**Hand-over: drone that carries a fire hose, city fire service**

The service can't get water into upper floors where ladders don't reach. It wants a tethered firefighting drone that flies up from the truck with a hose and shoots foam through a window. We expect 40 a year.

**Given by the truck**
- Hose, foam and tether hang on the craft with 60 kg at full height. The hose can pull with 600 N, the tether with 225 N.
- Hose: DN40, rated 25 bar, with a G1 1/4 female coupling. It comes from below and twists.
- Tether: 10 mm thick, two poles and earth, 1,000 V DC. The craft's rating is 40 kW.

**Needs**
- At least 2.5 l/s at 8 bar, into a window 10 m away. The jet may push back with 400 N at most, at 25 bar.
- Turning rotors stay inside a 2.8 m square. The jet's outlet may reach beyond it.
- The truck's locker is 1.25 m wide, 1.5 m long and 0.95 m high. Loose equipment may travel beside it.
- Four people lift it: 75 kg at most without hose and tether. From locker to ready in five minutes.
- If the truck's supply fails, two minutes of flight at full load.
- If one motor stops, a controlled landing.
- Crew on the ground can make the motors dead by hand.
- Air up to 45 °C, with spray and foam from below.

**Money and maker**
Parts and work should stay under €60,000 a craft, and all tooling under €10,000. We build it in our own light-metal shop. We don't lay up composites, and that budget buys no steel moulds.

---

## What the hose costs in lift

My first mass budget is 58 kg. The pieces as drawn come to about 67 kg, so I size on that. Hover thrust is (66.7 + 60) × 9.81 = 1,243 N, or 155 N for each of eight rotors.

In the worst case the tether's 225 N comes on top, and the jet pushes with 400 N: √(1,468² + 400²) = 1,521 N. That counts the tether twice, on purpose.

## Eight rotors in a 2.8 m square

| Layout | Largest rotor | Disc area that counts | Verdict |
|---|---|---|---|
| Four single rotors | 1.35 m | 5.7 m² | One stopped motor drops it |
| Six, in a ring | 0.95 m, tips touching | 4.3 m² | More power, no tip gap |
| Eight, along the square's edge | 0.93 m, tips touching | 5.5 m² | A little less power, but eight arms to stow |
| Four coaxial pairs | 1.12 m as chosen | 7.9 / 1.28² = 4.8 m² | Chosen |

The 1.28 is the extra power that a pair needs because one rotor works in the other's wake. With motors 1,414 mm apart, the discs span 2,534 mm.

Shaft power in hover is 8 × 1.28 × 155^1.5 / (0.7 × √(2 × 1.225 × 0.985)) = 18.2 kW. At 87% for motors and controllers the bus gives 21 kW. The worst case takes 28.4 kW of the 40, or 28.4 × √(318 / 288) = 29.8 kW in the thinner air of 45 °C.

## Motors without gears

Each propeller sits directly on an outrunner. Hover takes 2.28 kW / 252 rad/s = 9.0 N m at an estimated 2,410 rpm. I estimate 12.0 N m at the rear motors in the worst case. A stator of 110 × 35 mm gives 2π × 0.055² × 0.035 × 21.4 kPa = 14.2 N m steadily, and 18 N m for seconds.

The lower motors hang upside down, so one bearing, a 6002, is held both ways between a shoulder and a circlip. A sprung 6902 slides.

## Arms that go into a locker

Arms that fold down don't work: the pod's end is 684 mm from the fold, which is only 630 mm above the ground. Arms that come off would mean unplugging power leads in the rain. So all four swing 125° the same way round the body, and the blades fold back along them. The craft is then about 1.10 × 1.35 m, and 848 mm high over the antennas.

At full thrust I estimate 1.9 times hover, or 295 N a rotor. A pair bends its root with 590 × 0.6 = 354 N m, about 310 N m once the arm's own weight of 70 N is taken off.

- **Tube**, 40 × 2 mm: 590 × 0.532 / 2,161 mm³ = 145 MPa at the socket's mouth; 7075-T6 yields at about 500.
- **Hinge**: 310 / 0.049 = 6.3 kN at each of two bushes, on a hardened 14 mm pin.
- **Frame**: (590 - 70) × 0.699 / 0.063 / 2 = 2.9 kN on each dowel between root and plate; these sit 99 mm inside the fold.

A sprung lever with a 4° self-locking cam draws the joint tight without tools. An index plunger is the second lock, and also holds the folded arm.

## A jet outside the downwash

A jet from under the body would pass between the two front discs, 147 mm from the edge of each, and their wash would tear at its spray. A fixed lance puts it 2,282 mm ahead of centre, 1,015 mm beyond the discs. The pilot aims with the whole craft; an aimed nozzle would need more pressure seals and drives against the recoil. Two stays hold the lance about 1.1 m ahead, which cuts its free length from 2.0 to 1.2 m.

A 10 mm bore passes 78.5 mm² × 40 m/s = 3.1 l/s at 8 bar, and pushes with 2 × 2.5 × 78.5 = 393 N at 25 bar.

A rigid hose joint would let the hose's twist turn the craft. A steel stem therefore turns in a four-point bearing. Pressure and hose load it with 2.5 × π/4 × 36² + 600 = 3.1 kN; it bears 5 kN.

## Forty kilowatts, and what happens without them

A bought, sealed converter makes 75 V. At 97% it loses 1.24 kW at full power, which warms 200 m³/h of air by about 20 K. Two sealed fans drive that through a duct and closed fins.

Two 18-cell packs hold 2 × 66.6 × 9 = 1.2 kWh and join the bus through solid-state switches. A roof button opens the enable loops of the converter and both switches.

The belly is a drained wet bay of sealed units. The lower plate has a single window, sealed by the converter. Boards and avionics sit above it, under a cover on foam gaskets. The flight controller stands on gel mounts at about 20 Hz, well under the rotors' 40.

## What the light-metal shop makes

Carbon plates and tubes would be lighter, but we would have to buy every one. Sheet and tube in 7075 suit our shop, and at about 67 kg the craft stays under 75; their cost isn't worked out yet.

| Pieces | Material | Process, and what it asks |
|---|---|---|
| Frame plates | 7075-T6 | Laser-cut, 3 mm; pockets milled in the lower one; dowel holes reamed with the roots |
| Arm roots, sockets, levers | 7075-T6 | Milled |
| Arm, stay and cross tubes | 7075-T6 | Sawn, the arm tubes also drilled; 0.1 mm of gap a side where an end is bonded |
| Motor bases, bells | 6061-T6 | Turned, then milled; both bearing seats in one chucking |
| Shafts, spacers, swivel stem | Stainless 303 | Turned |
| Hinge pins | Stainless 420 | Turned, hardened, ground |
| Hoops, skids | 6061-T6 | Bent tube, 30 × 1.5 mm; the hoops' 60 mm radius stretches the outside by 15 / 60 = 25%, too much for T6, so bend in T4 and age afterwards |
| Elbow; lance fittings | 6061-T6 | Milled; turned |
| Red covers | Flame-retardant PC | Vacuum-formed: 4° of draft, 16 mm radii |
| Belly panels | 5052-H32 | Laser-cut, two folds |
| Nose, tail, duct, pod ends | PA12 | Powder-printed, so no moulds |
| Gaskets | Foam | Laser-cut |

Blades, wound stators, magnets, bearings, speed controllers, converter, batteries and avionics are bought.

## Leads through a folding joint

Two power pairs, two signal leads and a lamp lead run inside each arm and through the bore of its root. Folding draws out up to 100 mm, which lies in loose bows between the frame plates. The tether ends in a mesh grip on the lower cross tube and a slack loop, so its plug bears no pull.

## Building and servicing

1. Screw the bare plates and roots together on a flat table, ream the dowel holes, number the set and anodise it.
2. Fit roots, boards, converter and hoops to the lower plate, then the finished top deck.
3. Hang the load beam with swivel, add lance and skids, and pressure-test.
4. Fit the belly, which also comes off with all this in place.
5. Pin on the arms; then batteries, covers and propellers.

## Verdicts

| Target | Verdict |
|---|---|
| 60 kg at full height | Met on paper: 29.8 of 40 kW at 45 °C, 12.0 of 14.2 N m; to be flown |
| Hose G1 1/4, tether 10 mm | Met: male thread on the turning stem; grip for 9 to 11 mm |
| Hose pull 600 N | 86 of about 500 MPa in the rear upper cross tube; the slit collars' grip on the legs is to be tested |
| Tether pull 225 N | Grip rated 1.5 kN, lower cross tube 64 MPa, in the same alloy; its collars are to be tested too |
| 1,000 V, 40 kW | Converter and tether plug are rated for it; the two distribution boards, at 40,000 / 75 / 2 = 267 A each, are to be tested |
| 25 bar | 2.5 × 13.5 / 1.5 = 23 MPa in the lance, which yields at about 275; joints to be tested |
| 2.5 l/s, 400 N | Met on paper: 3.1 l/s with 8 bar at the nozzle, 393 N at 25 bar if the bore is toleranced to 10.09 mm at most. 2.5 l/s needs 5.1 bar there: if the 8 bar is the truck's, the loss in height and hose is still to be worked out |
| Window at 10 m | To be tested |
| 2.8 m square | Met: 2.53 m |
| Locker | Met: 1.10 × 1.35 × 0.85 m, lance and stays off |
| 75 kg | About 67 kg; to be weighed |
| Two minutes' reserve | 1.2 kWh / 29.8 kW = 2.4 minutes, but each pack then gives 29,800 / 66.6 / 2 = 224 A of its rated 225, and more as it sags: packs for more current are needed; to be tested |
| One motor out | Landing to be tested; in the worst case it takes 14.7 N m with the load shared, above the steady 14.2, so the stators must be longer |
| Dead by hand | Open: roof button with the rotors at rest, hand-held radio stop while they turn, but nothing if its link fails; its reach is to be tested |
| 45 °C, spray | To be tested |
| Ready in five minutes | To be tested: the stays go on with four pins, without key or threadlocker |
| Cost, tooling | Not costed; printed housings, plain tube and sheet serve it, but quotes for 40 a year are needed before release |

These weak spots remain; the first and the fifth are not settled:
- With a motor out, its partner must hold the corner's 311 N alone, unless other corners help. Free of the other's wake, that takes about 2 × 9.0 / 1.28 = 14.1 N m, all that it gives steadily. That the craft can still land isn't shown, and it has no margin left to go on working; the longer stators named below must come first.
- Plates and roots are a matched set, so one can't be swapped alone.
- The hose has to be coupled empty and charged in the air.
- The screws that close the slit collars bear only 1.2 N m.
- Without a radio link the hand-held stop does nothing. The truck's stop then cuts only the tether, and the batteries can keep the rotors turning until they are empty. A stop that needs no radio must be added, or the service asked whether radio alone will do.
- A radio stop also cuts the receiver's own supply, so the craft can't start again by itself. The main cover must come off, and the receiver needs 12 V from outside to close its contacts, with the roof button pressed meanwhile.

## Blades that bar the stop, and a motor left alone

- **Stop**: turning blades bar the way to the roof button, so a hand-held radio stop opens the same three enable loops from outside the discs, however the craft lies. Its receiver is glued under the roof, behind the button. Neither a slip nor a lost radio link may drop the craft: the hand-held button has a guard, and the receiver's latching contacts stay closed without a signal.
- **Motor out**: in the worst case a rear motor's partner would need 2 × 12.0 / 1.28 = 18.8 N m, more than its 18 for seconds. So a motor fault starts the descent, and the flight controller is set to take 22% of that corner's load off it, and as much off the corner diagonally opposite, for the other two to carry: that leaves the partner 0.78 × 18.8 = 14.7 N m and gives the other rear motors 1.22 × 12.0 = 14.6, still above the steady 14.2. The stators must therefore grow from 35 to 37 mm (35 × 14.7 / 14.2 = 36.2), and that they then stay cool enough is to be tested before release. The partner's 14.7 N m would also turn the craft. One rotor in each front pair therefore works harder: from about 10.0 N m a front motor, that makes (2 × 10.0 + 14.7 / 2) / 2 = 13.7. No lead reports a stopped motor, since the throttle lines run one way: the flight controller must tell which one it is by how the craft tips and turns, and that too is to be tested before release.
- **Stays**: 5 mm quick-release pins hold both ends, since four screws would need a key and threadlocker within the five minutes. The two leg collars that the stays are pinned to have clamping screws of their own, and stay on the legs.

design.py (build123d, millimetres) builds the pieces and their assembly, and ends with product, the parts list, where each made piece names the folder of its shop programs. Its other words: bodies: what moves as one, the first standing still; joins: how the copies of a body hold; joints: a tree, each at 0 in the pose drawn; stops: copies that meet at the end of a range; springs: their two ends; cables: drawn only; order: each copy with the way it comes from, and how far; show: about six seconds of the product at work; carries: the load of its use; yearly: how many are made in a year; spec: the ratings, loads, sizes and flows of such a product; drives: what moves each axis; tools: tool points with their payload; balances: it walks, flies, swims or balances; tolerances: datums, sizes and fits that matter, by piece. Part 1 of 4:

FILE: design.py
"""Tethered, hose-fed firefighting multirotor: four folding arms, eight coaxial rotors and a fixed foam lance."""

import functools
import math

from build123d import *


# Layout: +y along the lance, +x to the right. An arm's own x points outward along its tube.
ARM_Z = 630
MOTOR_XY = 707
ARM_ANGLE = 39
ARM_L = 600  # fold face to rotor axis
CLEAR = {3: 3.4, 4: 4.5, 5: 5.5, 6: 6.6, 8: 8.4}
LEAD_IN, EDGE_BREAK, CABLE_EDGE, REAMER_ROOM = 0.5, 0.4, 1.5, 0.6
GLUE_GAP = 0.1  # a side, wherever a drawn tube is bonded with epoxy
SPANNER_HOLE = (4.2, 3)  # for a pin spanner to DIN 1810 B
PITCH = {3: 0.5, 4: 0.7, 5: 0.8, 6: 1.0, 8: 1.25}

PLATE_T = 3
PLATE_CORNERS = [(225, 238), (170, 305)]
FRAME_H = 60
FRAME_LOW, FRAME_HIGH = ARM_Z - FRAME_H / 2, ARM_Z + FRAME_H / 2
UNDER, DECK = FRAME_LOW - PLATE_T, FRAME_HIGH + PLATE_T
POST_D = 10
FRAME_POSTS = [(x * a, y * b) for x, y in ((212, 55), (60, 293)) for a in (-1, 1) for b in (-1, 1)]
TERMINAL_WINDOW, TERMINAL_SEAL = (50, 88), 7  # the lower plate's only window, sealed by the converter: no spray from the belly gets above it
UPPER_WINDOWS = [(0, 0, 130, 96), (0, 262, 90, 40), (0, 190, 44, 64)] + [(s * x, y, width, length) for s in (-1, 1) for x, y, width, length in (
    (52, -165, 66, 180), (121, 0, 62, 170), (150, -142, 46, 84), (196, -90, 24, 24), (92, 150, 44, 90), (165, 155, 50, 56))]  # x, y, width, length; those at y = 0 let a hand to the plugs
WINDOW_R, KEY_HOLE = 8, 8
PLATE_POCKETS = [(s * x, y, width, length) for s in (-1, 1) for x, y, width, length in (
    (21, -162, 38, 140), (24, 164, 44, 140), (60, -40, 32, 260), (102, -40, 44, 260), (163, 0, 40, 370), (207, -164, 40, 124), (207, 0, 40, 90), (207, 145, 40, 160))]  # x, y, width, length
POCKET_DEEP = 1.5  # they lighten the lower plate from its dry side and leave it closed

# Arm root and folding joint
ROOT_L, ROOT_W = 125, 50
ROOT_SCREWS = [(x, y) for x in (-116, -82) for y in (-18, 18)]
# The dowel holes are drilled and reamed through plate and root together, with the bare frame screwed up on a flat table. The plates' holes are then
# opened to 6 H7, so that they lift off; the six pieces are numbered, anodised, and stay one set
ROOT_DOWELS, ROOT_DOWEL = [(-99, -18), (-99, 18)], (6, 12)  # they carry the arm's moment into the plates, 3 kN each
ROOT_BORE, ROOT_BORE_L, WAY_D = 40, 88, 30  # cable way
ROOT_WINDOW_X, ROOT_WINDOW, ROOT_SIDE_WINDOW, ROOT_WINDOW_R = -93, (52, 22), (48, 26), 8.5
ROOT_CHAMFER = 2
PIN_Y, PIN_D = 40, 14
LUG_R, LUG_Z, LUG_FILLET, GUSSET_X = 14.5, 19, 5.5, -42
BUSH_D, BUSH_L, BUSH_FLANGE = 16, 12, 22  # one in each lug, 49 apart: 20 MPa in hover, 43 at full thrust
SOCKET_L, SOCKET_D, SOCKET_FLOOR, SOCKET_FILLET = 68, 47, 14, 8.5
KNUCKLE_Z, KNUCKLE_Y, KNUCKLE_R, HEEL_L, HEEL_R, WEB_FOOT = 17.9, (27.5, 70), 8.5, 25, 6.5, (56, 24)
CHANNEL_W, CHANNEL_TOP, SLOT_W, SLOT_FLOOR = 24, 35, 14.4, 24
KEEPER_X, KEEPER_D = 48, 3  # two screws that pin the tube
FOLD = 125  # all four arms wrap round the body the same way: the rotor axes then span 700 x 1130
# The latch's hook is a self-locking 4 degree cam on a hardened pin: its spring draws the joint tight, and takes up wear
CATCH, CATCH_PIN, CATCH_PIN_Y = (-10, 24.5), (6, 40), -23
CATCH_POCKET, CATCH_W, CATCH_FLOOR, CATCH_R = (-33, -4), 22, 18, 3.5
LEVER_W, LEVER_PIVOT, LEVER_PIN, LEVER_LIFT, CAM_DROP, HOOK_Z = 14, (38, 30), 5, 11, 3.4, (21, 33)
LEVER_HEEL = (6, 26)  # it lands on the channel's floor when the arm is folded, so that the ramp still meets the root
LEVER_SIDE = [(2, HOOK_Z[1]), LEVER_HEEL, (42, 24.8), (58, 35), (116, 35), (116, 39), (70, 44), (-14, 44), (-37.5, 39), (-37.5, 36), (-16, HOOK_Z[0])]
SPRING_X, SPRING_D, SPRING_WIRE, SPRING_SEAT, SPRING_Z = 60, 10, 1.5, 10.5, (22.5, 41.5)  # 60 N: the tail gives at 17 N, and frees the hook at 31
LOCK_R, LOCK_ANGLE, LOCK_EAR, LOCK_HOLE = 20, 80, 9, 5.3  # an index plunger is the open arm's second lock, and holds the folded one
ARM_D, ARM_WALL = 40, 2

# Pod
POD_L, POD_W, POD_H = 128, 114, 88
MOTOR_PLATE_T = 4
CLAMP_X, CLAMP_T, CLAMP_W, CLAMP_BOLT, CLAMP_SEAT, PLATE_BOLT = 58, 12, 92, 26.5, 14, 38
CLAMP_H = POD_H / 2 - MOTOR_PLATE_T
CLAMP_GAP = 0.5
CLAMP_NOTCHES, CLAMP_NOTCH_Z, CLAMP_WAIST, CLAMP_NOTCH_R = [(-32, -6), (6, 20)], 24, (32, 17), 6.5  # lightening: from y to y under the motor plate, and beside the split
CAP_SCREW_Z, ESC_SCREW_Z = 30, 22
DOWEL_D, LEAD_HOLE, LEAD_GROMMET = 4, 25, (19, 31, 2)  # the grommet's bore, outside and lips
ARM_TUBE_L = ARM_L + POD_L / 2 - SOCKET_FLOOR
ESC_BODY, ESC_FLANGE, ESC_FINS = (102, 22, 60), 3, 8
PHASE_PLUG, PHASE_X, PHASE_Z, PHASE_PITCH = (24, 9, 10), -30, 25.5, 6  # on the controller's back
CAP_WALL, NOSE_CAP_L, REAR_CAP_L, CAP_FACE_W = 2, 20, 10, 60
LENS_H, LENS_Y, LENS_PROUD = 40, 33, 2
LAMP_BOARD, LAMP_LED_Y, LAMP_PLUG_Z = (90, 72, 1.6), 39, -9.5

# Outrunner: z = 0 is its mounting face
BELL_D, BELL_TOP, BELL_UNDER = 120, 53, 45.5
BELL_HUB, BELL_BORE, BELL_RECESS, BELL_FILLET = 44, 111, 4, 1  # the recess between hub and rim clears the ends of the coils
STATOR_D, STATOR_BORE, STATOR_Z, TEETH, POLES = 110, 76, (10, 45), 36, 42
STATOR_YOKE, COIL_END = 2.5, 3.5
AIR_GAP, MAGNET_T = 0.5, 2.5
RING_BORE = STATOR_D + 2 * (AIR_GAP + MAGNET_T)
RING_Z = (10, 49)
# A 6002 locates the rotor, pressed in between a shoulder and a circlip. A 6902 slides in its seat, preloaded by a wave washer.
# Both inner rings slide on the shaft, and its end screw clamps them: nothing is pressed through the balls
BEARING_D, BEARING_BORE, BEARING_W, BEARING_Z = 32, 15, 9, 29
FLOATING_D, FLOATING_W, FLOATING_SEAT, WAVE_Z, PRELOAD = 28, 7, 28.02, 2, (27.6, 23, 0.3, 1.4)  # the washer's outside, bore, sheet and height
FLOATING_Z = WAVE_Z + PRELOAD[3]
TIGHT = 0.02  # what a seat is under the bearing or pin that is pressed into it
SEAT_D, BASE_BORE = BEARING_D - TIGHT, 28.5
BASE_D, BASE_FLANGE, BASE_TOP, BASE_SHOULDER, BASE_HUB = 112, 4, 42.5, 39, 18.8
CIRCLIP_Z, CIRCLIP_SLOT = BEARING_Z + BEARING_W, 1.3
MOTOR_PCD, HUB_SCREW = 56, 11
BASE_WINDOW, PLATE_WINDOW, BASE_VENT = (27.5, 17, 31), (26.5, 12.5, 39), (45, 11, 24)  # radius, width, degrees
BASE_POCKET, BASE_POCKET_Z = (*BASE_WINDOW[:2], 47), 17  # above the threads the spokes thin to ribs
BELL_WINDOW = (39, 26, 12)  # two of the six take the heads of the blade bolts
LEAD_R = 44
SHAFT_SEAT, PILOT_D, PILOT_H, SHAFT_BORE = 16, 22, 4, (10, 28)
SPACER_D, SPACER_BORE, SPACER_RIM = 19, 15.1, (27.8, 8, 2)  # the rim keeps the bearing spacer central until the shaft is in
BASE_OUTSIDE = [(BASE_D / 2 - 0.5, 0), (BASE_D / 2, 0.5), (BASE_D / 2, BASE_FLANGE), (BASE_SHOULDER, BASE_FLANGE), (BASE_SHOULDER, STATOR_Z[0]), (STATOR_BORE / 2 - 0.03, STATOR_Z[0]), (STATOR_BORE / 2 - 0.03, CIRCLIP_Z - 1), (STATOR_BORE / 2 - 1, CIRCLIP_Z), (BASE_HUB, CIRCLIP_Z), (BASE_HUB, BASE_TOP)]
BASE_INSIDE = [(11.5, 0), (11.5, WAVE_Z), (FLOATING_SEAT / 2, WAVE_Z), (FLOATING_SEAT / 2, 11), (BASE_BORE / 2, 12), (BASE_BORE / 2, BEARING_Z), (SEAT_D / 2, BEARING_Z), (SEAT_D / 2, BASE_TOP - 0.5), (SEAT_D / 2 + 0.5, BASE_TOP)]
BELL_OUTSIDE = [(RING_BORE / 2 - 0.5, STATOR_Z[1]), (RING_BORE / 2 - 0.03, STATOR_Z[1] + 0.5), (RING_BORE / 2 - 0.03, RING_Z[1]), (BELL_D / 2, RING_Z[1]), (BELL_D / 2, RING_Z[1] + 1), (BELL_D / 2 - 5, BELL_TOP)]
BELL_INSIDE = [(BELL_BORE / 2, STATOR_Z[1]), (BELL_BORE / 2, BELL_UNDER), (SHAFT_SEAT / 2, BELL_UNDER), (SHAFT_SEAT / 2, BELL_TOP - 0.5), (SHAFT_SEAT / 2 + 0.5, BELL_TOP)]
JOURNAL_D, SHAFT_TIP = BEARING_BORE - 0.01, FLOATING_Z + 0.5
SHAFT_OUTSIDE = [(JOURNAL_D / 2 - 0.8, SHAFT_TIP), (JOURNAL_D / 2, SHAFT_TIP + 1.5), (JOURNAL_D / 2, BELL_UNDER), (SHAFT_SEAT / 2 + 0.02, BELL_UNDER + 1.5), (SHAFT_SEAT / 2 + 0.02, BELL_TOP), (PILOT_D / 2 - 0.03, BELL_TOP), (PILOT_D / 2 - 0.03, BELL_TOP + PILOT_H - 0.5), (PILOT_D / 2 - 0.53, BELL_TOP + PILOT_H)]

# Folding propeller
ROTOR_R, BLADE_PIVOT = 560, 40
BLADE_ROOT_W, BLADE_ROOT_T, WASHER_T = 34, 12, 1
YOKE_T, YOKE_W, BOSS_L, HUB_CAP_T = 8, 40, 45.6, 4
BLADE_SPRING, BOLT_SEAT = (15, 8.4, 0.8, 1.9), (14, 3)  # a wave washer sets each blade's friction, and the nut seats on the bolt's shoulder
YOKE_H = YOKE_T + BLADE_ROOT_T + 2 * WASHER_T + BLADE_SPRING[3]
BLADE_ROWS = [(24, 30, 0, 10), (56, 36, 8, 10), (96, 70, 20, 9), (145, 90, 19, 8), (220, 87, 14, 7), (320, 73, 10, 5.5), (420, 55, 8, 4), (485, 40, 7, 3), (ROTOR_R - BLADE_PIVOT, 18, 6, 2)]  # station, chord, twist, thickness
AZIMUTH = {"front right": (-30, -32), "front left": (-25, 47), "rear left": (96, 116), "rear right": (-8, -55)}  # upper, lower

COVER_CORNERS = [(238, 240), (172, 322), (0, 334)]
GASKET_T, GASKET_W, GASKET_FITTED = 6, 8, 4
COVER_RIM, COVER_TOP, COVER_SHOULDER = FRAME_LOW + GASKET_FITTED, 800, (44, 22)
COVER_DRAFT, COVER_R, COVER_WALL = 4, 16, 2
COVER_SEAM, SEAM_GAP = 130, 1
STRAP_W, STRAP_T, STRAP_END = 30, 1.5, FRAME_LOW + GASKET_T + 2  # laps under the seam
SEAM_SPACER, SEAM_TAPE = (14, 2), (12, 3)  # the spacer holds the strap off the nose cover, so that the main cover squeezes the tape by a third
MAIN_POSTS, NOSE_POSTS = [(s * x, y) for s in (-1, 1) for x, y in ((140, -205), (160, 96))], [(-90, 215), (90, 215)]
STOP_D, STOP_HOLE, STOP_DEEP, STOP_TRAVEL = 16, 16.2, 28, 4  # the stop button, in the middle of the roof
STOP_RECEIVER, STOP_RECEIVER_Y, STOP_SUPPLY_X = (64, 44, 16), -50, 11  # the radio stop's receiver, under the roof behind the button
NOTCH_W, NOTCH_TOP, NOTCH_X = ROOT_W + 3, FRAME_HIGH + 1, (-85, -40)
ANTENNA_XY, ANTENNA_EAR, FOOT_H, MAST_L, MAST_SEAT = (258, -90), 17, 24, 220, 12

# Black housing under the frame: a wet bay, in which every unit is sealed. Two panels between the hoops come off sideways, and nose and tail lengthwise
BELLY_T, BELLY_R, BELLY_Z, BELLY_Y = 1.2, 2, 440, (-230, 150)
BELLY_TOP_X, BELLY_LOW_X, BELLY_FLANGE_X, BELLY_SEAM = 120, 102, 140, 2  # the seam along the floor drains it
BELLY_SCREWS = [(x, y) for x in (-132, 132) for y in (-205, -40, 125)]
HOOP_NOTCH_W, HOOP_NOTCH_Z = 38, 555
VENT_Y, VENT_Z, VENT_L, VENT_W = [10 + 14 * k for k in range(9)], 495, 56, 6
EXHAUST_X, EXHAUST_Y, DRAINS = [14 * k for k in range(-6, 7)], 210, [(-40, 430), (40, 430)]  # in the nose's floor
HOUSING_WALL, FACE_WALL, ROOF_Y = 2.2, 3, 299
NOSE_ROWS = [(BELLY_Y[1], BELLY_TOP_X, BELLY_LOW_X, BELLY_Z, UNDER, 5), (250, BELLY_TOP_X, BELLY_LOW_X, BELLY_Z, UNDER, 5), (325, 118, 100, 412, UNDER, 12), (405, 100, 88, 398, 555, 22), (455, 68, 64, 398, 514, 16)]  # y, half widths above and below, floor, top, radius
TAIL_ROWS = [(BELLY_Y[0], BELLY_TOP_X, BELLY_LOW_X, BELLY_Z, UNDER, 5), (-306, BELLY_TOP_X, BELLY_LOW_X, BELLY_Z, UNDER, 10), (-322, 110, 94, 448, 585, 20)]
EAR_XY, EAR_T, TONGUE_X, TONGUE_IN = (128, 296), 4, 65, 10
# Two fans drive 200 m3/h through a duct and the converter's fins
FAN_X, FAN_Z = 43, 502
FAN_S, FAN_T, FAN_P, FAN_BORE, FAN_HUB, FAN_FLANGE = 80, 38, 71.5, 76.4, 35, 4
DUCT_WALL, DUCT_FLANGE, DUCT_BOSS, DUCT_GAP, DUCT_SILL = 1.6, 2.5, (9, 12), 0.5, 10
SENSORS = {"camera": (-29, 434, 26, 19), "lamp": (29, 434, 34, 21), "radar": (0, 486, 0, 40)}  # x, z, window, screws above and below or each side
RADAR_WINDOW = (64, 24)

# Landing gear
LEG_D, LEG_WALL, LEG_SPLAY, HOOP_R, HOOP_Z = 30, 1.5, 8, 60, 575
HOOP_Y, HOOP_CLAMP_X = (-250, 170), 98
SKID_X, SKID_Z, SKID_FLAT, SKID_R, SKID_RISE, SKID_TIP = 325, 21, 710, 90, 14, 80
TIP_SPIGOT = LEG_D / 2 - LEG_WALL - 0.15
TIP_OUTSIDE = [(TIP_SPIGOT - LEAD_IN, -14), (TIP_SPIGOT, LEAD_IN - 14), (TIP_SPIGOT, 0), (LEG_D / 2, 0), (LEG_D / 2, 1), (LEG_D / 2 - 10, 11)]  # the last stretch is an arc
TIP_R, TIP_BORE, TIP_DEEP = 10, 22, 16
SLEEVE_D, SLEEVE_BORE, SLEEVE_L, SLEEVE_Y = 42, 29, 100, 295
LEG_END, LEG_BOLT, TEE_L, TEE_D, TEE_BORE = 16, 34, 48, 35, 30.2
COLLAR_D, COLLAR_H, COLLAR_BOLT, COLLAR_REACH = 38, 16, 28, 37
COLLAR_EARS, SLIT, COLLAR_FILLET = (-6.5, 8.5), 3, 3.5  # the ear on the +y side is tapped
# The screw across the slit of a leg or stay collar is tightened to 1.2 N m and no more, with a torque driver; the slit stays open
CROSS_D, CROSS_WALL, UPPER_CROSS_L, LOWER_CROSS_L = 20, 2, 446, 494
ROD_D, ROD_WALL, TIE_L = 10, 1, 542
STAY_D, STAY_WALL, STAY_L, STAY_HEIGHT = 12, 2, 900, 196
EYE_REACH, EYE_NECK, EYE_SPIGOT = 18, 4, 22
CROSS_EYE, ROD_EYE = (CROSS_D, CROSS_D - 2 * CROSS_WALL, 6, 8), (STAY_D, STAY_D - 2 * STAY_WALL, 4, 6.5)  # diameter, spigot, tongue, nose
PIPE_CLAMP, CROSS_CLAMP = (LEG_D, UNDER - HOOP_Z, 42, 20, 20), (CROSS_D, 20, 32, 26, 15)  # bore, height of the saddle, bolt pitch, width, height of the cap
BEAM_W, BEAM_H, BEAM_T, BEAM_Y = 70, 25, 3, (-266, 260)
ANCHOR_X, ANCHOR_T, ANCHOR_W, ANCHOR_BEND, ANCHOR_FLAT, ANCHOR_LEG, ANCHOR_GLAND = 24, 4, 60, 62, (-18, 13), 46, 28
TETHER_XY, TETHER_HOLE, TETHER_PLUG, TETHER_THREAD = (70, -150), 42, (36, 80), (30, 10)  # the tether plugs in from outside
GLAND_HOLE, GRIP_SLOT = 16.2, 11  # the grip stays on the tether, which goes in through the slot
GRIP_THREAD, GRIP_MESH = 13, 105
EARTH_STUDS, EARTH_HOLE = [(108, 100), (170, -200)], (4, 22)  # in the lower plate, and beside the grip

# Foam path
# The jet pushes back with 2 p A. At the working 8 bar that is 126 N for 3 l/s, met by a lean of 6 degrees; at the hose's rated 25 bar, 393 N
LANCE_D, LANCE_WALL, FEED_L, LANCE_L, BORE_D, NOZZLE_D = LEG_D, 1.5, 434, 1742, 24, 10
LANCE_DROP, LANCE_CLAMP_Y = PIPE_CLAMP[1], 240
FITTING_D, GLUE_L, UNION_D, UNION_PITCH, UNION_THREAD, SPIGOT_NOSE, UNION_FLOOR = 36, 28, 30, 1.5, 16, 26, 27
UNION_CORE, UNION_SEAT, UNION_LEAD, SPIGOT_BORE = UNION_D - UNION_PITCH, 27, (18.5, 19.8), 20  # M30 x 1.5, then a plain seat
SPIGOT_GROOVE = (24.6, 21.8, 2.1)  # root, place and width: the O-ring stays on the spigot, and is squeezed 20 % against the seat
SPIGOT_WEB, COUPLER_L, NOZZLE_L, NOZZLE_CONE, GLUE_R = 6, 64, 64, 44, LANCE_D / 2 + GLUE_GAP
SPANNER_Z = {"coupler": 31.5, "nozzle": 52, "stem": -16}
SPIGOT_OUTSIDE = [(FITTING_D / 2 - 1, -SPIGOT_WEB - GLUE_L), (FITTING_D / 2, 1 - SPIGOT_WEB - GLUE_L), (FITTING_D / 2, 0), (UNION_D / 2, 0), (UNION_D / 2, 13), (UNION_SEAT / 2 - 0.05, 14.5), (UNION_SEAT / 2 - 0.05, SPIGOT_NOSE - 0.5), (UNION_SEAT / 2 - 0.55, SPIGOT_NOSE)]
SPIGOT_RELIEF = (27.8, 3)
SPIGOT_INSIDE = [(GLUE_R + LEAD_IN, -SPIGOT_WEB - GLUE_L), (GLUE_R, LEAD_IN - SPIGOT_WEB - GLUE_L), (GLUE_R, -SPIGOT_WEB), (BORE_D / 2, -SPIGOT_WEB), (SPIGOT_BORE / 2, 0), (SPIGOT_BORE / 2, SPIGOT_NOSE)]
UNION_INSIDE = [(UNION_D / 2, 0), (UNION_D / 2, UNION_THREAD), (UNION_CORE / 2, UNION_THREAD), (UNION_CORE / 2, UNION_LEAD[0]), (UNION_SEAT / 2, UNION_LEAD[1]), (UNION_SEAT / 2, UNION_FLOOR)]
COUPLER_OUTSIDE = [(FITTING_D / 2, 0), (FITTING_D / 2, COUPLER_L - 1), (FITTING_D / 2 - 1, COUPLER_L)]
COUPLER_INSIDE = UNION_INSIDE + [(BORE_D / 2, UNION_FLOOR), (BORE_D / 2, COUPLER_L - GLUE_L), (GLUE_R, COUPLER_L - GLUE_L), (GLUE_R, COUPLER_L - LEAD_IN), (GLUE_R + LEAD_IN, COUPLER_L)]
NOZZLE_OUTSIDE = [(FITTING_D / 2, 0), (FITTING_D / 2, NOZZLE_L - 2), (FITTING_D / 2 - 2, NOZZLE_L)]
NOZZLE_INSIDE = UNION_INSIDE + [(SPIGOT_BORE / 2, UNION_FLOOR), (NOZZLE_D / 2, NOZZLE_CONE), (NOZZLE_D / 2, NOZZLE_L)]
HOSE_Y, HOSE_D = -60, 46
ELBOW_W, ELBOW_Y, ELBOW_DROP, ELBOW_SCREW, ELBOW_R, ELBOW_FOOT = 62, (-31, 48), 38, 24, 6, (88, 16)
# A four-point ball bearing takes the hose's pull and tilt, and the 2.5 kN of pressure on the stem; the stem touches only its O-ring
RACE_BORE, RACE_D, RACE_W, RACE_CLIP = 50, 66, 8, (47, -2.15, 2.15)  # the clip's groove: root, place and width
RECESS_D, RECESS_TOP, WEEP_D = 62, 12, 3
STEM_D, STEM_IN, STEM_BORE, STEM_FLANGE, STEM_NECK, STEM_THREAD = 36, 24, 26, (54, 3), 42, (-44, -28)
PIPE_THREAD, PIPE_PITCH = 41.91, 2.309  # G1 1/4 to ISO 228, for the DN40 coupling
STEM_GROOVE = (31.6, 17, 3.3)  # 12 % of squeeze
STEM_OUTSIDE = [(PIPE_THREAD / 2 - 1.6, STEM_THREAD[0]), (PIPE_THREAD / 2, STEM_THREAD[0] + 1.6), (PIPE_THREAD / 2, -24), (STEM_NECK / 2, -23.5), (STEM_NECK / 2, -7), (RACE_BORE / 2 - 1, -7), (RACE_BORE / 2 - 0.01, -6), (RACE_BORE / 2 - 0.01, RACE_W), (STEM_FLANGE[0] / 2, RACE_W), (STEM_FLANGE[0] / 2, RACE_W + STEM_FLANGE[1]), (STEM_D / 2 - 0.1, RACE_W + STEM_FLANGE[1]), (STEM_D / 2 - 0.1, STEM_IN - 1.5), (STEM_D / 2 - 0.6, STEM_IN - 0.5)]
STEM_RELIEF, STEM_MOUTH = (38.6, 4), 31  # the bore narrows above the bearing
RETAINER_T, RETAINER_SCREW = 4, 27
STAY_COLLAR_H, STAY_LUG = 14, (2, 13, 35)  # the lug's two faces and its reach
STAY_PIN = (5, 15, 6)  # diameter, grip through eye and lug, and the tip with the balls
STAY_BALLS = (5.45, 0.1, 3)  # across the balls when they are out, and where they start and end behind the lug

# Supply and avionics
CONVERTER, CONVERTER_Y, CONVERTER_BOSS = (208, 340, 92), -40, 5
FINS, FIN_T, FIN_PITCH, FIN_H, FIN_X = 38, 0.8, 4, 55, -23.5
CONVERTER_SCREWS = [(x, y) for x in (-82, 82) for y in (-190, 110)]
BOARD, BOARD_Y, BOARD_POST, BOARD_SCREWS = (160, 84, 2), 48, 10, [(x, y) for x in (-36, 36) for y in (-35, 35)]
PLUG_X, PLUG_Y, PLUG_PITCH, PLUG_PIN, OUTLET_Y = 70, 20, 16, 6, 2
CONVERTER_PAD, BATTERY_PAD = (14, -18), (36, -14)  # on a board: plus is at +x, and minus opposite
BATTERY, BATTERY_Y, BATTERY_PLAY = (96, 210, 90), -165, 0.5
BATTERY_X = POST_D / 2 + BATTERY_PLAY + BATTERY[0] / 2
TRAY_T, TRAY_R, TRAY_WALL, TRAY_ROOM = 1.5, 2, 24, (2 * (BATTERY_X + BATTERY_PLAY) + BATTERY[0], BATTERY[1] + 2 * BATTERY_PLAY)
BATTERY_POSTS, HOLDER, PAD, PAD_FITTED = (-65, 65), (200, 154, 2), (80, 22, 6), 4
# Four gel mounts of 0.7 N/mm under 0.17 kg ring at 20 Hz, and 11 sideways: well under the rotors' 40 and the blades' 80
BUFFER_D, BUFFER_WAIST, BUFFER_H, BUFFER_XY, AVIONICS_Y, AVIONICS_DECK = 15, 7, 15, (46, 32), 190, (108, 80, 2)
CONTROLLER, CONTROLLER_SCREWS = (72, 50, 22), (28, 18)
BUS_BOARD, BUS_Y, BUS_SCREWS, BUS_INLET_X = (150, 48, 1.6), 96, [(x, y) for x in (-70, 70) for y in (-18, 18)], 68
BUS_REAR = {"controller": (6, 16, 26, 36), "lamp": (46, 56)}  # the sockets along its rear edge, each side of the middle
BUS_FRONT = {"Flight controller": 0, "Radio": 40, "Satellite receiver": -40, "Searchlight": -14, "Radar": 17}
MODULES = {"Radio": ((72, 56, 24), [(165, 155)]), "Satellite receiver": ((60, 44, 16), [(-165, 155)]), "Regulator": ((40, 64, 18), [(-190, 0), (190, 0)]), "Battery switch": ((60, 94, 30), [(-150, -140), (150, -140)])}
MODULE_EAR, MODULE_EAR_T = 6, 2

LOW, HIGH = (Align.CENTER, Align.CENTER, Align.MIN), (Align.CENTER, Align.CENTER, Align.MAX)
QUARTERS = [(1, 1), (-1, 1), (-1, -1), (1, -1)]


def sin(degrees):
    return math.sin(math.radians(degrees))


def cos(degrees):
    return math.cos(math.radians(degrees))


def tan(degrees):
    return math.tan(math.radians(degrees))


def leg_frame(side, y, height):
    """On a leg's axis, that far above the skid: z up the leg, x toward the middle of the craft."""
    return Pos(side * SKID_X, y, SKID_Z) * Rot(0, -side * LEG_SPLAY, 0) * Pos(0, 0, height) * Rot(0, 0, 90 + 90 * side)


def collar_height(tube):
    """Where on the legs the collars of a cross member of that length sit."""
    return (SKID_X - COLLAR_BOLT * cos(LEG_SPLAY) - tube / 2 - EYE_REACH) / sin(LEG_SPLAY)


def cross_z(tube):
    return SKID_Z + collar_height(tube) * cos(LEG_SPLAY) - COLLAR_BOLT * sin(LEG_SPLAY)


ARMS = dict(zip(AZIMUTH, (ARM_ANGLE, 180 - ARM_ANGLE, 180 + ARM_ANGLE, -ARM_ANGLE)))
PODS = {arm: Pos(a * MOTOR_XY, b * MOTOR_XY, ARM_Z) * Rot(0, 0, ARMS[arm]) for arm, (a, b) in zip(ARMS, QUARTERS)}
FOLDS = {arm: pod * Pos(-ARM_L, 0, 0) for arm, pod in PODS.items()}
ROOT_HOLES, DOWEL_HOLES = ([tuple((fold * Pos(x, y)).position)[:2] for fold in FOLDS.values() for x, y in points] for points in (ROOT_SCREWS, ROOT_DOWELS))
HOOP_HOLES = [(a * HOOP_CLAMP_X, y + b * PIPE_CLAMP[2] / 2) for y in HOOP_Y for a, b in QUARTERS]
EAR_HOLES = [(a * EAR_XY[0], b * EAR_XY[1]) for a, b in QUARTERS]
BOARD_HOLES = [(x, y + side * BOARD_Y) for side in (-1, 1) for x, y in BOARD_SCREWS]
BUFFER_HOLES = [(a * BUFFER_XY[0], AVIONICS_Y + b * BUFFER_XY[1]) for a, b in QUARTERS]
MODULE_HOLES = [(x + side * (size[0] / 2 + MODULE_EAR), y) for size, places in MODULES.values() for x, y in places for side in (-1, 1)]
BUS_HOLES = [(x, BUS_Y + y) for x, y in BUS_SCREWS]
COAX_X, GROMMET_HOLE = PLATE_CORNERS[0][0] - 30, 8
SENSOR_HOLES = {"camera": (16, 266), "lamp": (BUS_FRONT["Searchlight"], 266), "radar": (1, 266)}
GROMMETS = [(s * COAX_X, ANTENNA_XY[1]) for s in (-1, 1)] + list(SENSOR_HOLES.values())
CROSS_OFFSET = CROSS_EYE[2] / 2 - COLLAR_EARS[0]
CROSS_Y = (HOOP_Y[0] + CROSS_OFFSET, HOOP_Y[1] - CROSS_OFFSET)
BEAM_Z = cross_z(UPPER_CROSS_L) - CROSS_CLAMP[1]
LANCE_Z = BEAM_Z - BEAM_T - LANCE_DROP
BEAM_HOLES = [(0, y + s * CROSS_CLAMP[2] / 2) for y in CROSS_Y for s in (-1, 1)] + [(a * ELBOW_SCREW, HOSE_Y + b * ELBOW_SCREW) for a, b in QUARTERS] + [(s * PIPE_CLAMP[2] / 2, LANCE_CLAMP_Y) for s in (-1, 1)]
HOOP_CORNER = SKID_X - (HOOP_Z - SKID_Z) * tan(LEG_SPLAY)
COVER_POST_L = COVER_TOP - COVER_WALL - DECK
BATTERY_POST_L = BATTERY[2] + PAD_FITTED


def stay_line(side):
    """The leg collar's place and the two pins of a stay, whose eyes lie flat on both collars."""
    leg, offset, swing = leg_frame(side, HOOP_Y[1], STAY_HEIGHT), side * (COLLAR_EARS[0] - ROD_EYE[2] / 2), -70 * side
    for _ in range(8):
        collar = leg * Rot(0, 0, swing)
        foot = (collar * Pos(COLLAR_BOLT, -offset, 0)).position
        radial = Vector(foot.X, 0, foot.Z - LANCE_Z)
        run = math.sqrt((STAY_L + 2 * EYE_REACH) ** 2 - (radial.length - COLLAR_BOLT) ** 2)
        head = Vector(0, foot.Y + run, LANCE_Z) + radial.normalized() * COLLAR_BOLT
        seen = (leg.inverse() * Pos(head)).position
        swing = math.degrees(math.atan2(seen.Y, seen.X) + math.asin(offset / math.hypot(seen.X, seen.Y)))
    return collar, foot, head


STAY_HEAD = stay_line(1)[2]
STAY_DIP = math.degrees(math.atan2(LANCE_Z - STAY_HEAD.Z, STAY_HEAD.X))


# ---------------------------------------------------------------- features that many pieces share

def drilled(d, depth):
    """A hole down from each of the current locations."""
    Cylinder(d / 2, depth, align=HIGH, mode=Mode.SUBTRACT)


def core_depth(m, depth):
    return depth + 3 * PITCH[m]


def tapped(m, depth):
    """A blind thread down from each of the current locations, with its drilled run-out."""
    drilled(m, depth)
    drilled(m - PITCH[m], core_depth(m, depth))


def lead_in(d, size=LEAD_IN):
    """A chamfer at the mouth of a bore, at each of the current locations."""
    Cone(d / 2, d / 2 + size, size, align=HIGH, mode=Mode.SUBTRACT)


def spanner_holes(piece, d):
    """The mouths of two holes in a turned piece's outside."""
    return [Pos(0, 0, SPANNER_Z[piece]) * Rot(0, turn, 0) * Pos(0, 0, d / 2) for turn in (-90, 90)]


def holes(points, d):
    with Locations(*points):
        Circle(d / 2, mode=Mode.SUBTRACT)


def windows(rows):
    for x, y, width, length in rows:
        with Locations((x, y)):
            RectangleRounded(width, length, WINDOW_R, mode=Mode.SUBTRACT)


def kidneys(radius, width, degrees, count, start=0):
    """Curved slots round the origin."""
    with BuildSketch() as slots:
        for k in range(count):
            with BuildLine(mode=Mode.PRIVATE) as path:
                CenterArc((0, 0), radius, start + k * 360 / count - degrees / 2, degrees)
            SlotArc(path.wire(), width)
    return slots.sketch


def section(outside, inside=None):
    """Half the section of a turned piece, from its outer and inner lines (radius, z)."""
    inside = inside or [(0, outside[0][1]), (0, outside[-1][1])]
    with BuildSketch(Plane.XZ) as half:
        Polygon(*outside, *inside[::-1], align=None)
    return half.sketch


def groove(root_d, outer_d, z, width):
    with BuildPart() as ring:
        with BuildSketch(Plane.XY.offset(z)):
            Circle(outer_d / 2)
            Circle(root_d / 2, mode=Mode.SUBTRACT)
        extrude(amount=width)
    return ring.part


def tube(d, wall, length):
    with BuildPart() as piece:
        with BuildSketch():
            Circle(d / 2)
            Circle(d / 2 - wall, mode=Mode.SUBTRACT)
        extrude(amount=length)
    return piece.part


def folded(middle, t, r):
    """The section of bent sheet along a middle line."""
    with BuildSketch() as strip:
        with BuildLine():
            FilletPolyline(*middle, radius=r + t / 2)
        trace(line_width=t)
    return strip.sketch


def hollow_corners(builder):
    """The vertices at which an outline turns inward."""
    face = builder.faces()[0]
    around = lambda v: sum(face.is_inside((v.X + 0.05 * cos(a), v.Y + 0.05 * sin(a), 0)) for a in range(5, 360, 10))
    return [v for v in face.outer_wire().vertices() if around(v) > 19]


def mirrored(corners):
    """A whole outline from the corners of its first quarter."""
    half = corners + [(-x, y) for x, y in corners[::-1] if x]
    return half + [(-x, -y) for x, y in half]


# ---------------------------------------------------------------- centre frame

def rim_outline(grow):
    """The cover's rim from above."""
    with BuildSketch() as rim:
        Polygon(*mirrored(COVER_CORNERS), align=None)
        offset(amount=grow, kind=Kind.INTERSECTION)
        fillet(rim.vertices(), COVER_R + grow)
    return rim.sketch


def lower_plate_flat():
    with BuildSketch() as flat:
        add(rim_outline(2))
        with Locations((0, ANTENNA_XY[1])):
            SlotCenterToCenter(2 * ANTENNA_XY[0], 2 * ANTENNA_EAR)
        fillet(hollow_corners(flat), WINDOW_R)
        windows([(0, 0, *TERMINAL_WINDOW)])
        holes(ROOT_HOLES + HOOP_HOLES + CONVERTER_SCREWS + EARTH_STUDS, CLEAR[5])
        holes(FRAME_POSTS, CLEAR[4])
        holes(BOARD_HOLES, CLEAR[3])
        holes([(s * ANTENNA_XY[0], ANTENNA_XY[1]) for s in (-1, 1)], 12.3)
        holes(GROMMETS, GROMMET_HOLE)
    return flat.sketch


def plate_pocket(x, y, width, length):
    with BuildSketch(Plane.XY.offset(PLATE_T)) as pocket:
        with Locations((x, y)):
            RectangleRounded(width, length, WINDOW_R)
    return pocket.sketch


def make_lower_plate():
    with BuildPart() as plate:
        extrude(lower_plate_flat(), PLATE_T)
        chamfer([edge for face in plate.faces().filter_by(Plane.XY) for edge in face.outer_wire().edges()], EDGE_BREAK)  # hands lift the craft by this rim
        for row in PLATE_POCKETS:
            extrude(plate_pocket(*row), -POCKET_DEEP, mode=Mode.SUBTRACT)
        with Locations(*[(x, y, PLATE_T) for x, y in BELLY_SCREWS + EAR_HOLES]):
            drilled(3, PLATE_T)
        with Locations(*[(x, y, PLATE_T) for x, y in DOWEL_HOLES]):
            drilled(ROOT_DOWEL[0], PLATE_T)
    return plate.part


def upper_plate_flat():
    with BuildSketch() as flat:
        Polygon(*mirrored(PLATE_CORNERS), align=None)
        fillet(flat.vertices(), WINDOW_R)
        windows(UPPER_WINDOWS)
        holes(ROOT_HOLES + [(0, BATTERY_Y + y) for y in BATTERY_POSTS], CLEAR[5])
        holes(FRAME_POSTS + MAIN_POSTS + NOSE_POSTS + BUFFER_HOLES, CLEAR[4])
        holes(BUS_HOLES, CLEAR[3])
        holes([(x, y) for x, y in BOARD_HOLES if y > BOARD_Y], KEY_HOLE)  # for a key to the front board's screws
    return flat.sketch


def make_upper_plate():
    with BuildPart() as plate:
        extrude(upper_plate_flat(), PLATE_T)
        with Locations(*[(x, y, PLATE_T) for x, y in MODULE_HOLES]):
            drilled(3, PLATE_T)
        with Locations(*[(x, y, PLATE_T) for x, y in DOWEL_HOLES]):
            drilled(ROOT_DOWEL[0], PLATE_T)
    return plate.part


POST_THREAD = 12


def post(length, m):
    with BuildPart() as piece:
        Cylinder(POST_D / 2, length, align=LOW)
        with Locations(Pos(0, 0, length), Rot(180, 0, 0)):
            tapped(m, POST_THREAD)
    return piece.part


def make_frame_post():
    return post(FRAME_H, 4)


def make_cover_post():
    return post(COVER_POST_L, 4)


def make_battery_post():
    return post(BATTERY_POST_L, 5)


# ---------------------------------------------------------------- folding arm

def about_pin(radius, degrees):
    return Vector(radius * cos(degrees), PIN_Y + radius * sin(degrees))


LOCK = about_pin(LOCK_R, LOCK_ANGLE)
LOCK_HOLES = [LOCK, about_pin(LOCK_R, LOCK_ANGLE - FOLD)]


def tangent(a, a_radius, b, b_radius):
    """Where a line from one circle to another touches them, on its left."""
    run = b - a
    normal = run.normalized().rotate(Axis.Z, math.degrees(math.acos((a_radius - b_radius) / run.length)))
    return a + normal * a_radius, b + normal * b_radius


def root_plan(ear):
    """The root from above, with a hinge lug and its gusset. The upper lug has an ear for the plunger."""
    gusset, pin = Vector(GUSSET_X, ROOT_W / 2), Vector(0, PIN_Y)
    turn = math.degrees(math.asin(LUG_FILLET / (LUG_R + LUG_FILLET)))
    foot, waist = (0, PIN_Y - (LUG_R + LUG_FILLET) * cos(turn)), about_pin(LUG_R, turn - 90)
    with BuildSketch() as plan:
        with BuildLine():
            crest = lug = tangent(gusset, 0, *((LOCK, LOCK_EAR) if ear else (pin, LUG_R)))[1]
            if ear:
                flank, lug = tangent(LOCK, LOCK_EAR, pin, LUG_R)
                RadiusArc(crest, flank, LOCK_EAR)
                Line(flank, lug)
            Polyline(crest, gusset, (-ROOT_L, ROOT_W / 2), (-ROOT_L, -ROOT_W / 2), (0, -ROOT_W / 2), foot)
            RadiusArc(foot, waist, LUG_FILLET)
            ThreePointArc(waist, about_pin(LUG_R, -30), lug)
        make_face()
        fillet(plan.vertices().sort_by_distance(gusset)[0], 12)
    return plan.sketch


def root_window(size):
    with BuildSketch() as window:
        with Locations((ROOT_WINDOW_X, 0)):
            RectangleRounded(*size, ROOT_WINDOW_R)
    return window.sketch


def catch_pocket():
    with BuildSketch() as pocket:
        with Locations((sum(CATCH_POCKET) / 2, 0)):
            RectangleRounded(CATCH_POCKET[1] - CATCH_POCKET[0], CATCH_W, CATCH_R)
    return pocket.sketch


ROOT_THREAD, ROOT_DOWEL_DEEP, CATCH_DEEP = 11, ROOT_DOWEL[1] - PLATE_T, ROOT_W / 2 + CATCH_PIN_Y + CATCH_PIN[1]


def reamed(d, depth):
    """A blind seat for a pressed pin, down from each of the current locations."""
    drilled(d - TIGHT, depth)
    drilled(d - 0.2, depth + REAMER_ROOM)


def make_arm_root():
    with BuildPart() as root:
        extrude(root_plan(ear=True), FRAME_H / 2, dir=(0, 0, 1))
        extrude(root_plan(ear=False), FRAME_H / 2, dir=(0, 0, -1))
        chamfer(root.faces().sort_by(Axis.Z)[0].edges() + root.faces().sort_by(Axis.Z)[-1].edges(), ROOT_CHAMFER)
        with Locations((10, ROOT_W / 2, 0)):  # the fork between the lugs
            Box(20, 30, 2 * LUG_Z, mode=Mode.SUBTRACT)
        with Locations((0, ROOT_W / 2, 0)):
            Box(120, 50, 2 * LUG_Z, align=(Align.CENTER, Align.MIN, Align.CENTER), mode=Mode.SUBTRACT)
        with Locations(Pos(-ROOT_L, 0, 0) * Rot(0, -90, 0)):
            drilled(ROOT_BORE, ROOT_BORE_L)
            drilled(WAY_D, ROOT_L + 1)
            lead_in(ROOT_BORE, CABLE_EDGE)
        with Locations(Rot(0, 90, 0)):
            lead_in(WAY_D, CABLE_EDGE)
        extrude(root_window(ROOT_WINDOW), FRAME_H, both=True, mode=Mode.SUBTRACT)
        extrude(Plane.XZ * root_window(ROOT_SIDE_WINDOW), ROOT_W, both=True, mode=Mode.SUBTRACT)
        extrude(Pos(0, 0, CATCH_FLOOR) * catch_pocket(), FRAME_H / 2, mode=Mode.SUBTRACT)
        with Locations(Pos(CATCH[0], -ROOT_W / 2, CATCH[1]) * Rot(90, 0, 0)):
            reamed(CATCH_PIN[0], CATCH_DEEP)
        with Locations((0, PIN_Y, FRAME_H / 2)):
            drilled(BUSH_D, FRAME_H)
        with Locations(LOCK + (0, 0, FRAME_H / 2)):
            drilled(PLUNGER_D, FRAME_H / 2)
        with Locations(*[Rot(turn, 0, 0) * Pos(x, y, FRAME_H / 2) for turn in (0, 180) for x, y in ROOT_SCREWS]):
            tapped(5, ROOT_THREAD)
        with Locations(*[Rot(turn, 0, 0) * Pos(x, y, FRAME_H / 2) for turn in (0, 180) for x, y in ROOT_DOWELS]):
            reamed(ROOT_DOWEL[0], ROOT_DOWEL_DEEP)
    return root.part


def socket_section():
    """Across the arm: barrel, latch channel and the knuckle's web."""
    with BuildSketch() as across:
        Circle(SOCKET_D / 2)
        Rectangle(CHANNEL_W, CHANNEL_TOP, align=(Align.CENTER, Align.MIN))
        Rectangle(KNUCKLE_Y[1], 2 * KNUCKLE_Z, align=(Align.MIN, Align.CENTER))
        with Locations((CHANNEL_W / 2, KNUCKLE_Z)):
            Rectangle(SOCKET_FILLET, SOCKET_FILLET, align=(Align.MIN, Align.MIN))
        with Locations((CHANNEL_W / 2 + SOCKET_FILLET, KNUCKLE_Z + SOCKET_FILLET)):
            Circle(SOCKET_FILLET, mode=Mode.SUBTRACT)
        fillet(hollow_corners(across), SOCKET_FILLET)
    return across.sketch


HEEL = about_pin(PIN_Y - ROOT_W / 2, 270 - FOLD)  # from here runs the flat that lands on the root's flank, and ends the fold


def socket_plan():
    lobe, knuckle = HEEL + Vector(HEEL_L, 0).rotate(Axis.Z, 180 - FOLD), (HEEL.X, KNUCKLE_Y[0])
    with BuildSketch() as plan:
        Polygon((SOCKET_L, -30), (SOCKET_L, WEB_FOOT[1]), WEB_FOOT, lobe, HEEL, knuckle, (0, KNUCKLE_Y[0]), (0, -30), align=None)
        for corner, radius in ((WEB_FOOT, 20), (lobe, HEEL_R), (knuckle, KNUCKLE_R)):
            fillet(plan.vertices().sort_by_distance(Vector(corner))[0], radius)
    return plan.sketch


PIN_R = PIN_D / 2 - 0.01
PIN_SEAT = 2 * PIN_R - TIGHT


def make_arm_socket():
    with BuildPart() as socket:
        extrude(Plane.YZ * socket_section(), SOCKET_L, both=True)
        extrude(socket_plan(), CHANNEL_TOP + 1, both=True, mode=Mode.INTERSECT)
        with Locations(Pos(SOCKET_L, 0, 0) * Rot(0, 90, 0)):
            drilled(ARM_D + 2 * GLUE_GAP, SOCKET_L - SOCKET_FLOOR)
            drilled(WAY_D, SOCKET_L + 1)
            lead_in(ARM_D + 2 * GLUE_GAP)
        with Locations(Rot(0, -90, 0)):
            lead_in(WAY_D, CABLE_EDGE)
        with Locations((SOCKET_L / 2, 0, SLOT_FLOOR)):
            Box(SOCKET_L + 2, SLOT_W, 20, align=LOW, mode=Mode.SUBTRACT)
        with Locations((SPRING_X, 0, SLOT_FLOOR)):
            drilled(SPRING_SEAT, SLOT_FLOOR - SPRING_Z[0])
        with Locations((0, PIN_Y, KNUCKLE_Z)):
            drilled(PIN_SEAT, 2 * KNUCKLE_Z)
            lead_in(PIN_SEAT)
        with Locations(*[point + (0, 0, KNUCKLE_Z) for point in LOCK_HOLES]):
            drilled(LOCK_HOLE, 2 * KNUCKLE_Z)
        with Locations(Pos(LEVER_PIVOT[0], -CHANNEL_W, LEVER_PIVOT[1]) * Rot(90, 0, 0)):
            drilled(LEVER_PIN - TIGHT, 2 * CHANNEL_W)
        with Locations(*[Pos(KEEPER_X, 0, 0) * Rot(turn, 0, 0) * Pos(0, 0, SOCKET_D / 2) for turn in (90, 180)]):
            drilled(KEEPER_D, 6)
    return socket.part

# The pin is pressed through the knuckle and carries the arm's whole bending moment, 310 N m and 245 MPa at full thrust: it is hardened to 48 HRC and ground
PIN_END = FRAME_H / 2 + 0.3
PIN_OUTSIDE = [(PIN_R - 0.6, -PIN_END - 4.5), (PIN_R, -PIN_END - 3.5), (PIN_R, PIN_END), (9, PIN_END), (9, PIN_END + 2.5), (8.5, PIN_END + 3)]
PIN_GROOVE, PIN_UNDERCUT = (12, -PIN_END - 1.35, 1.35), (13.4, PIN_END - 1.5, 1.5)


def make_hinge_pin():
    with BuildPart() as pin:
        revolve(section(PIN_OUTSIDE), Axis.Z)
        for root_d, z, width in (PIN_GROOVE, PIN_UNDERCUT):
            add(groove(root_d, PIN_D + 2, z, width), mode=Mode.SUBTRACT)
    return pin.part


CAM_CENTRE = (LEVER_PIVOT[0], LEVER_PIVOT[1] - CAM_DROP)
CAM_R = math.dist(CAM_CENTRE, CATCH) + CATCH_PIN[0] / 2
LEVER_REST = math.degrees(math.asin((LEVER_PIVOT[1] - LEVER_HEEL[1]) / math.dist(LEVER_PIVOT, LEVER_HEEL)) - math.asin((LEVER_PIVOT[1] - SLOT_FLOOR) / math.dist(LEVER_PIVOT, LEVER_HEEL)))


def lever_side():
    tip, throat = [(CAM_CENTRE[0] - math.sqrt(CAM_R ** 2 - (z - CAM_CENTRE[1]) ** 2), z) for z in HOOK_Z]
    with BuildSketch() as side:
        with BuildLine():
            Polyline(throat, *LEVER_SIDE, tip)
            RadiusArc(tip, throat, CAM_R)
        make_face()
        for corners, radius in (([LEVER_SIDE[k] for k in (2, 3, 6, 7)], 8), ([throat, LEVER_SIDE[0], LEVER_SIDE[5], LEVER_SIDE[8]], 2.1)):
            fillet([side.vertices().sort_by_distance((*corner, 0))[0] for corner in corners], radius)
    return side.sketch


def make_latch_lever():
    with BuildPart() as lever:
        extrude(Plane.XZ * lever_side(), LEVER_W / 2, both=True)
        with Locations(Pos(LEVER_PIVOT[0], -LEVER_W, LEVER_PIVOT[1]) * Rot(90, 0, 0)):
            drilled(LEVER_PIN + 0.05, 2 * LEVER_W)
        with Locations((SPRING_X, 0, SPRING_Z[1])):
            drilled(SPRING_SEAT, 12)
    return lever.part


def make_latch_spring():
    return tube(SPRING_D, SPRING_WIRE, SPRING_Z[1] - SPRING_Z[0])


ARM_HOLES = [(KEEPER_X - SOCKET_FLOOR, 90, CLEAR[KEEPER_D]), (KEEPER_X - SOCKET_FLOOR, 180, CLEAR[KEEPER_D]), (ARM_L - SOCKET_FLOOR - CLAMP_X, 180, DOWEL_D + 0.1), (ARM_L - SOCKET_FLOOR, 90, LEAD_HOLE), (ARM_L - SOCKET_FLOOR, -90, LEAD_HOLE)]  # station, degrees round from the top, diameter


def make_arm_tube():
    with BuildPart() as arm:
        add(tube(ARM_D, ARM_WALL, ARM_TUBE_L), rotation=(0, 90, 0))
        for x, turn, d in ARM_HOLES:
            with Locations(Pos(x, 0, 0) * Rot(turn, 0, 0) * Pos(0, 0, ARM_D / 2)):
                drilled(d, ARM_D / 4)
    return arm.part


# ---------------------------------------------------------------- pod

def clamp_section(bore, height, width):
    with BuildSketch() as half:
        with Locations((0, CLAMP_GAP)):
            Rectangle(width, height - CLAMP_GAP, align=(Align.CENTER, Align.MIN))
        chamfer(half.vertices().group_by(Axis.Y)[-1], 1)
        Circle(bore / 2, mode=Mode.SUBTRACT)
    return half.sketch


ESC_THREAD, CLAMP_THREAD, PLATE_THREAD, DOWEL_DEEP, COUNTERBORE = 8, 12, 10, 5, 8


def pod_clamp_section():
    with BuildSketch() as half:
        add(clamp_section(ARM_D, CLAMP_H, CLAMP_W))
        for start, end in CLAMP_NOTCHES:
            with Locations((start, CLAMP_NOTCH_Z)):
                RectangleRounded(end - start, CLAMP_H, CLAMP_NOTCH_R, align=Align.MIN, mode=Mode.SUBTRACT)
        with Locations(*[(s * CLAMP_W / 2, 0) for s in (-1, 1)]):
            RectangleRounded(CLAMP_W - 2 * CLAMP_WAIST[0], 2 * CLAMP_WAIST[1], CLAMP_NOTCH_R, mode=Mode.SUBTRACT)
    return half.sketch


def make_pod_clamp():
    """Half a clamp: its screw goes into the other half, which is the same piece turned over."""
    with BuildPart() as clamp:
        extrude(Plane.YZ * pod_clamp_section(), CLAMP_T / 2, both=True)
        with Locations((0, CLAMP_BOLT, CLAMP_H)):
            drilled(CLEAR[4], CLAMP_H)
            drilled(COUNTERBORE, CLAMP_H - CLAMP_SEAT)
        with Locations(Pos(0, -CLAMP_BOLT, CLAMP_GAP) * Rot(180, 0, 0)):
            tapped(4, CLAMP_THREAD)
        with Locations(*[(0, s * PLATE_BOLT, CLAMP_H) for s in (-1, 1)]):
            tapped(5, PLATE_THREAD)
        with Locations(*[Pos(0, 0, ESC_SCREW_Z) * Rot(turn, 0, 0) * Pos(0, 0, CLAMP_W / 2) for turn in (-90, 90)]):
            tapped(4, ESC_THREAD)
        with Locations(Pos(CLAMP_T / 2, 0, CAP_SCREW_Z) * Rot(0, 90, 0)):
            drilled(3, CLAMP_T)
        with Locations((0, 0, ARM_D / 2 + DOWEL_DEEP)):
            drilled(DOWEL_D - TIGHT, DOWEL_DEEP + 1)
        with Locations((0, 0, ARM_D / 2 + DOWEL_DEEP + REAMER_ROOM)):
            drilled(DOWEL_D - 0.2, REAMER_ROOM)
    return clamp.part


POD_BOLTS = [(a * CLAMP_X, b * PLATE_BOLT) for a, b in QUARTERS]
MOTOR_SCREWS = [(a * MOTOR_PCD / 2 * cos(45), b * MOTOR_PCD / 2 * sin(45)) for a, b in QUARTERS]
HUB_SCREWS = [(a * HUB_SCREW, b * HUB_SCREW) for a, b in QUARTERS]


def motor_plate_flat():
    with BuildSketch() as flat:
        RectangleRounded(POD_L, POD_W, 6)
        Circle(14, mode=Mode.SUBTRACT)
        add(kidneys(*PLATE_WINDOW, 4), mode=Mode.SUBTRACT)
        add(kidneys(*BASE_VENT, 8), mode=Mode.SUBTRACT)
        holes(POD_BOLTS + MOTOR_SCREWS, CLEAR[5])
    return flat.sketch


def make_motor_plate():
    with BuildPart() as plate:
        extrude(motor_plate_flat(), MOTOR_PLATE_T)
    return plate.part


def cap_body(length, face, inset):
    """A pod's end cap from x = 0 outward, or the room inside it."""
    with BuildPart() as cap:
        with BuildSketch():
            back = -3 * inset
            Polygon((back, inset - POD_W / 2), (3, inset - POD_W / 2), (length - inset, inset - face / 2), (length - inset, face / 2 - inset), (3, POD_W / 2 - inset), (back, POD_W / 2 - inset), align=None)
        extrude(amount=POD_H / 2 - inset, both=True)
        fillet(cap.edges().filter_by(Axis.Z).filter_by(lambda e: e.center().X > 1), 4.5 - inset)
        fillet(cap.edges().filter_by(Plane.XY).filter_by(lambda e: e.center().X > back + 0.1), 4 - inset)
    return cap.part


def pod_cap(length, face, seat):
    with BuildPart() as cap:
        add(cap_body(length, face, 0))
        add(cap_body(length, face, CAP_WALL), mode=Mode.SUBTRACT)
        with Locations(*[Pos(length, 0, s * CAP_SCREW_Z) * Rot(0, 90, 0) for s in (-1, 1)]):
            Cylinder(5, length - seat, align=HIGH)
            drilled(CLEAR[3], length)
            drilled(6.6, length - seat - 4)
    return cap.part


def lens_outline(grow):
    with BuildPart() as block:
        with BuildSketch(Plane.YZ.offset(1.5)):
            with Locations((LENS_Y + 20, 0)):
                RectangleRounded(40 + 2 * grow, LENS_H + 2 * grow, 10)
        extrude(amount=NOSE_CAP_L + 5)
    return block.part


def make_pod_nose():
    with BuildPart() as nose:
        add(pod_cap(NOSE_CAP_L, CAP_FACE_W, LAMP_BOARD[2]))
        add(lens_outline(0), mode=Mode.SUBTRACT)
        add(mirror(lens_outline(0), Plane.XZ, mode=Mode.PRIVATE), mode=Mode.SUBTRACT)
    return nose.part


def make_pod_tail():
    with BuildPart() as tail:
        add(pod_cap(REAR_CAP_L, POD_W - 30, 0))
        with Locations(Pos(REAR_CAP_L, 0, 0) * Rot(0, 90, 0)):
            drilled(ARM_D + 1, REAR_CAP_L)
    return tail.part


def make_lens():
    with BuildPart() as lens:
        with BuildSketch():
            with BuildLine():
                corner, inner = (1.5, POD_W / 2 + LENS_PROUD), (NOSE_CAP_L + 1, CAP_FACE_W / 2)
                ThreePointArc(corner, (14.5, 47.5), inner)
                Polyline(inner, (NOSE_CAP_L - 3, CAP_FACE_W / 2), (3, POD_W / 2 - 4), (1.5, POD_W / 2 - 4), corner)
            make_face()
        extrude(amount=LENS_H, both=True)
        add(lens_outline(-0.2), mode=Mode.INTERSECT)
    return lens.part


def make_lamp_board():
    with BuildPart() as board:
        with BuildSketch():
            RectangleRounded(*LAMP_BOARD[:2], 4)
            holes([(0, s * CAP_SCREW_Z) for s in (-1, 1)], 3.2)
        extrude(amount=LAMP_BOARD[2])
    return board.part


def make_speed_controller():
    length, depth, height = ESC_BODY
    with BuildPart() as unit:
        with BuildSketch():
            RectangleRounded(POD_L, height + 4, 3)
            holes([(s * CLAMP_X, s * ESC_SCREW_Z) for s in (-1, 1)], CLEAR[4])
        extrude(amount=ESC_FLANGE)
        with BuildSketch():
            RectangleRounded(length, height, 3)
        extrude(amount=-depth)
        with Locations((0, 0, ESC_FLANGE)):
            with GridLocations(7, 1, 15, 1):
                Box(2, height, ESC_FINS, align=LOW)
        with Locations((PHASE_X, -PHASE_Z, -depth)):
            Box(*PHASE_PLUG, align=HIGH)  # the motor's keyed three-pole plug, in its socket
    return unit.part


# ---------------------------------------------------------------- outrunner and propeller

MOTOR_THREAD, SHAFT_THREAD = 12, 16


def make_motor_base():
    with BuildPart() as base:
        revolve(section(BASE_OUTSIDE, BASE_INSIDE), Axis.Z)
        add(groove(BEARING_D - 1, CIRCLIP_GROOVE, CIRCLIP_Z, CIRCLIP_SLOT), mode=Mode.SUBTRACT)
        extrude(kidneys(*BASE_WINDOW, 4), BASE_POCKET_Z, mode=Mode.SUBTRACT)
        extrude(Pos(0, 0, BASE_POCKET_Z) * kidneys(*BASE_POCKET, 4), BASE_TOP - BASE_POCKET_Z, mode=Mode.SUBTRACT)
        extrude(kidneys(*BASE_VENT, 8), BASE_FLANGE, mode=Mode.SUBTRACT)
        with Locations(*[Pos(x, y) * Rot(180, 0, 0) for x, y in MOTOR_SCREWS]):
            tapped(5, MOTOR_THREAD)
    return base.part
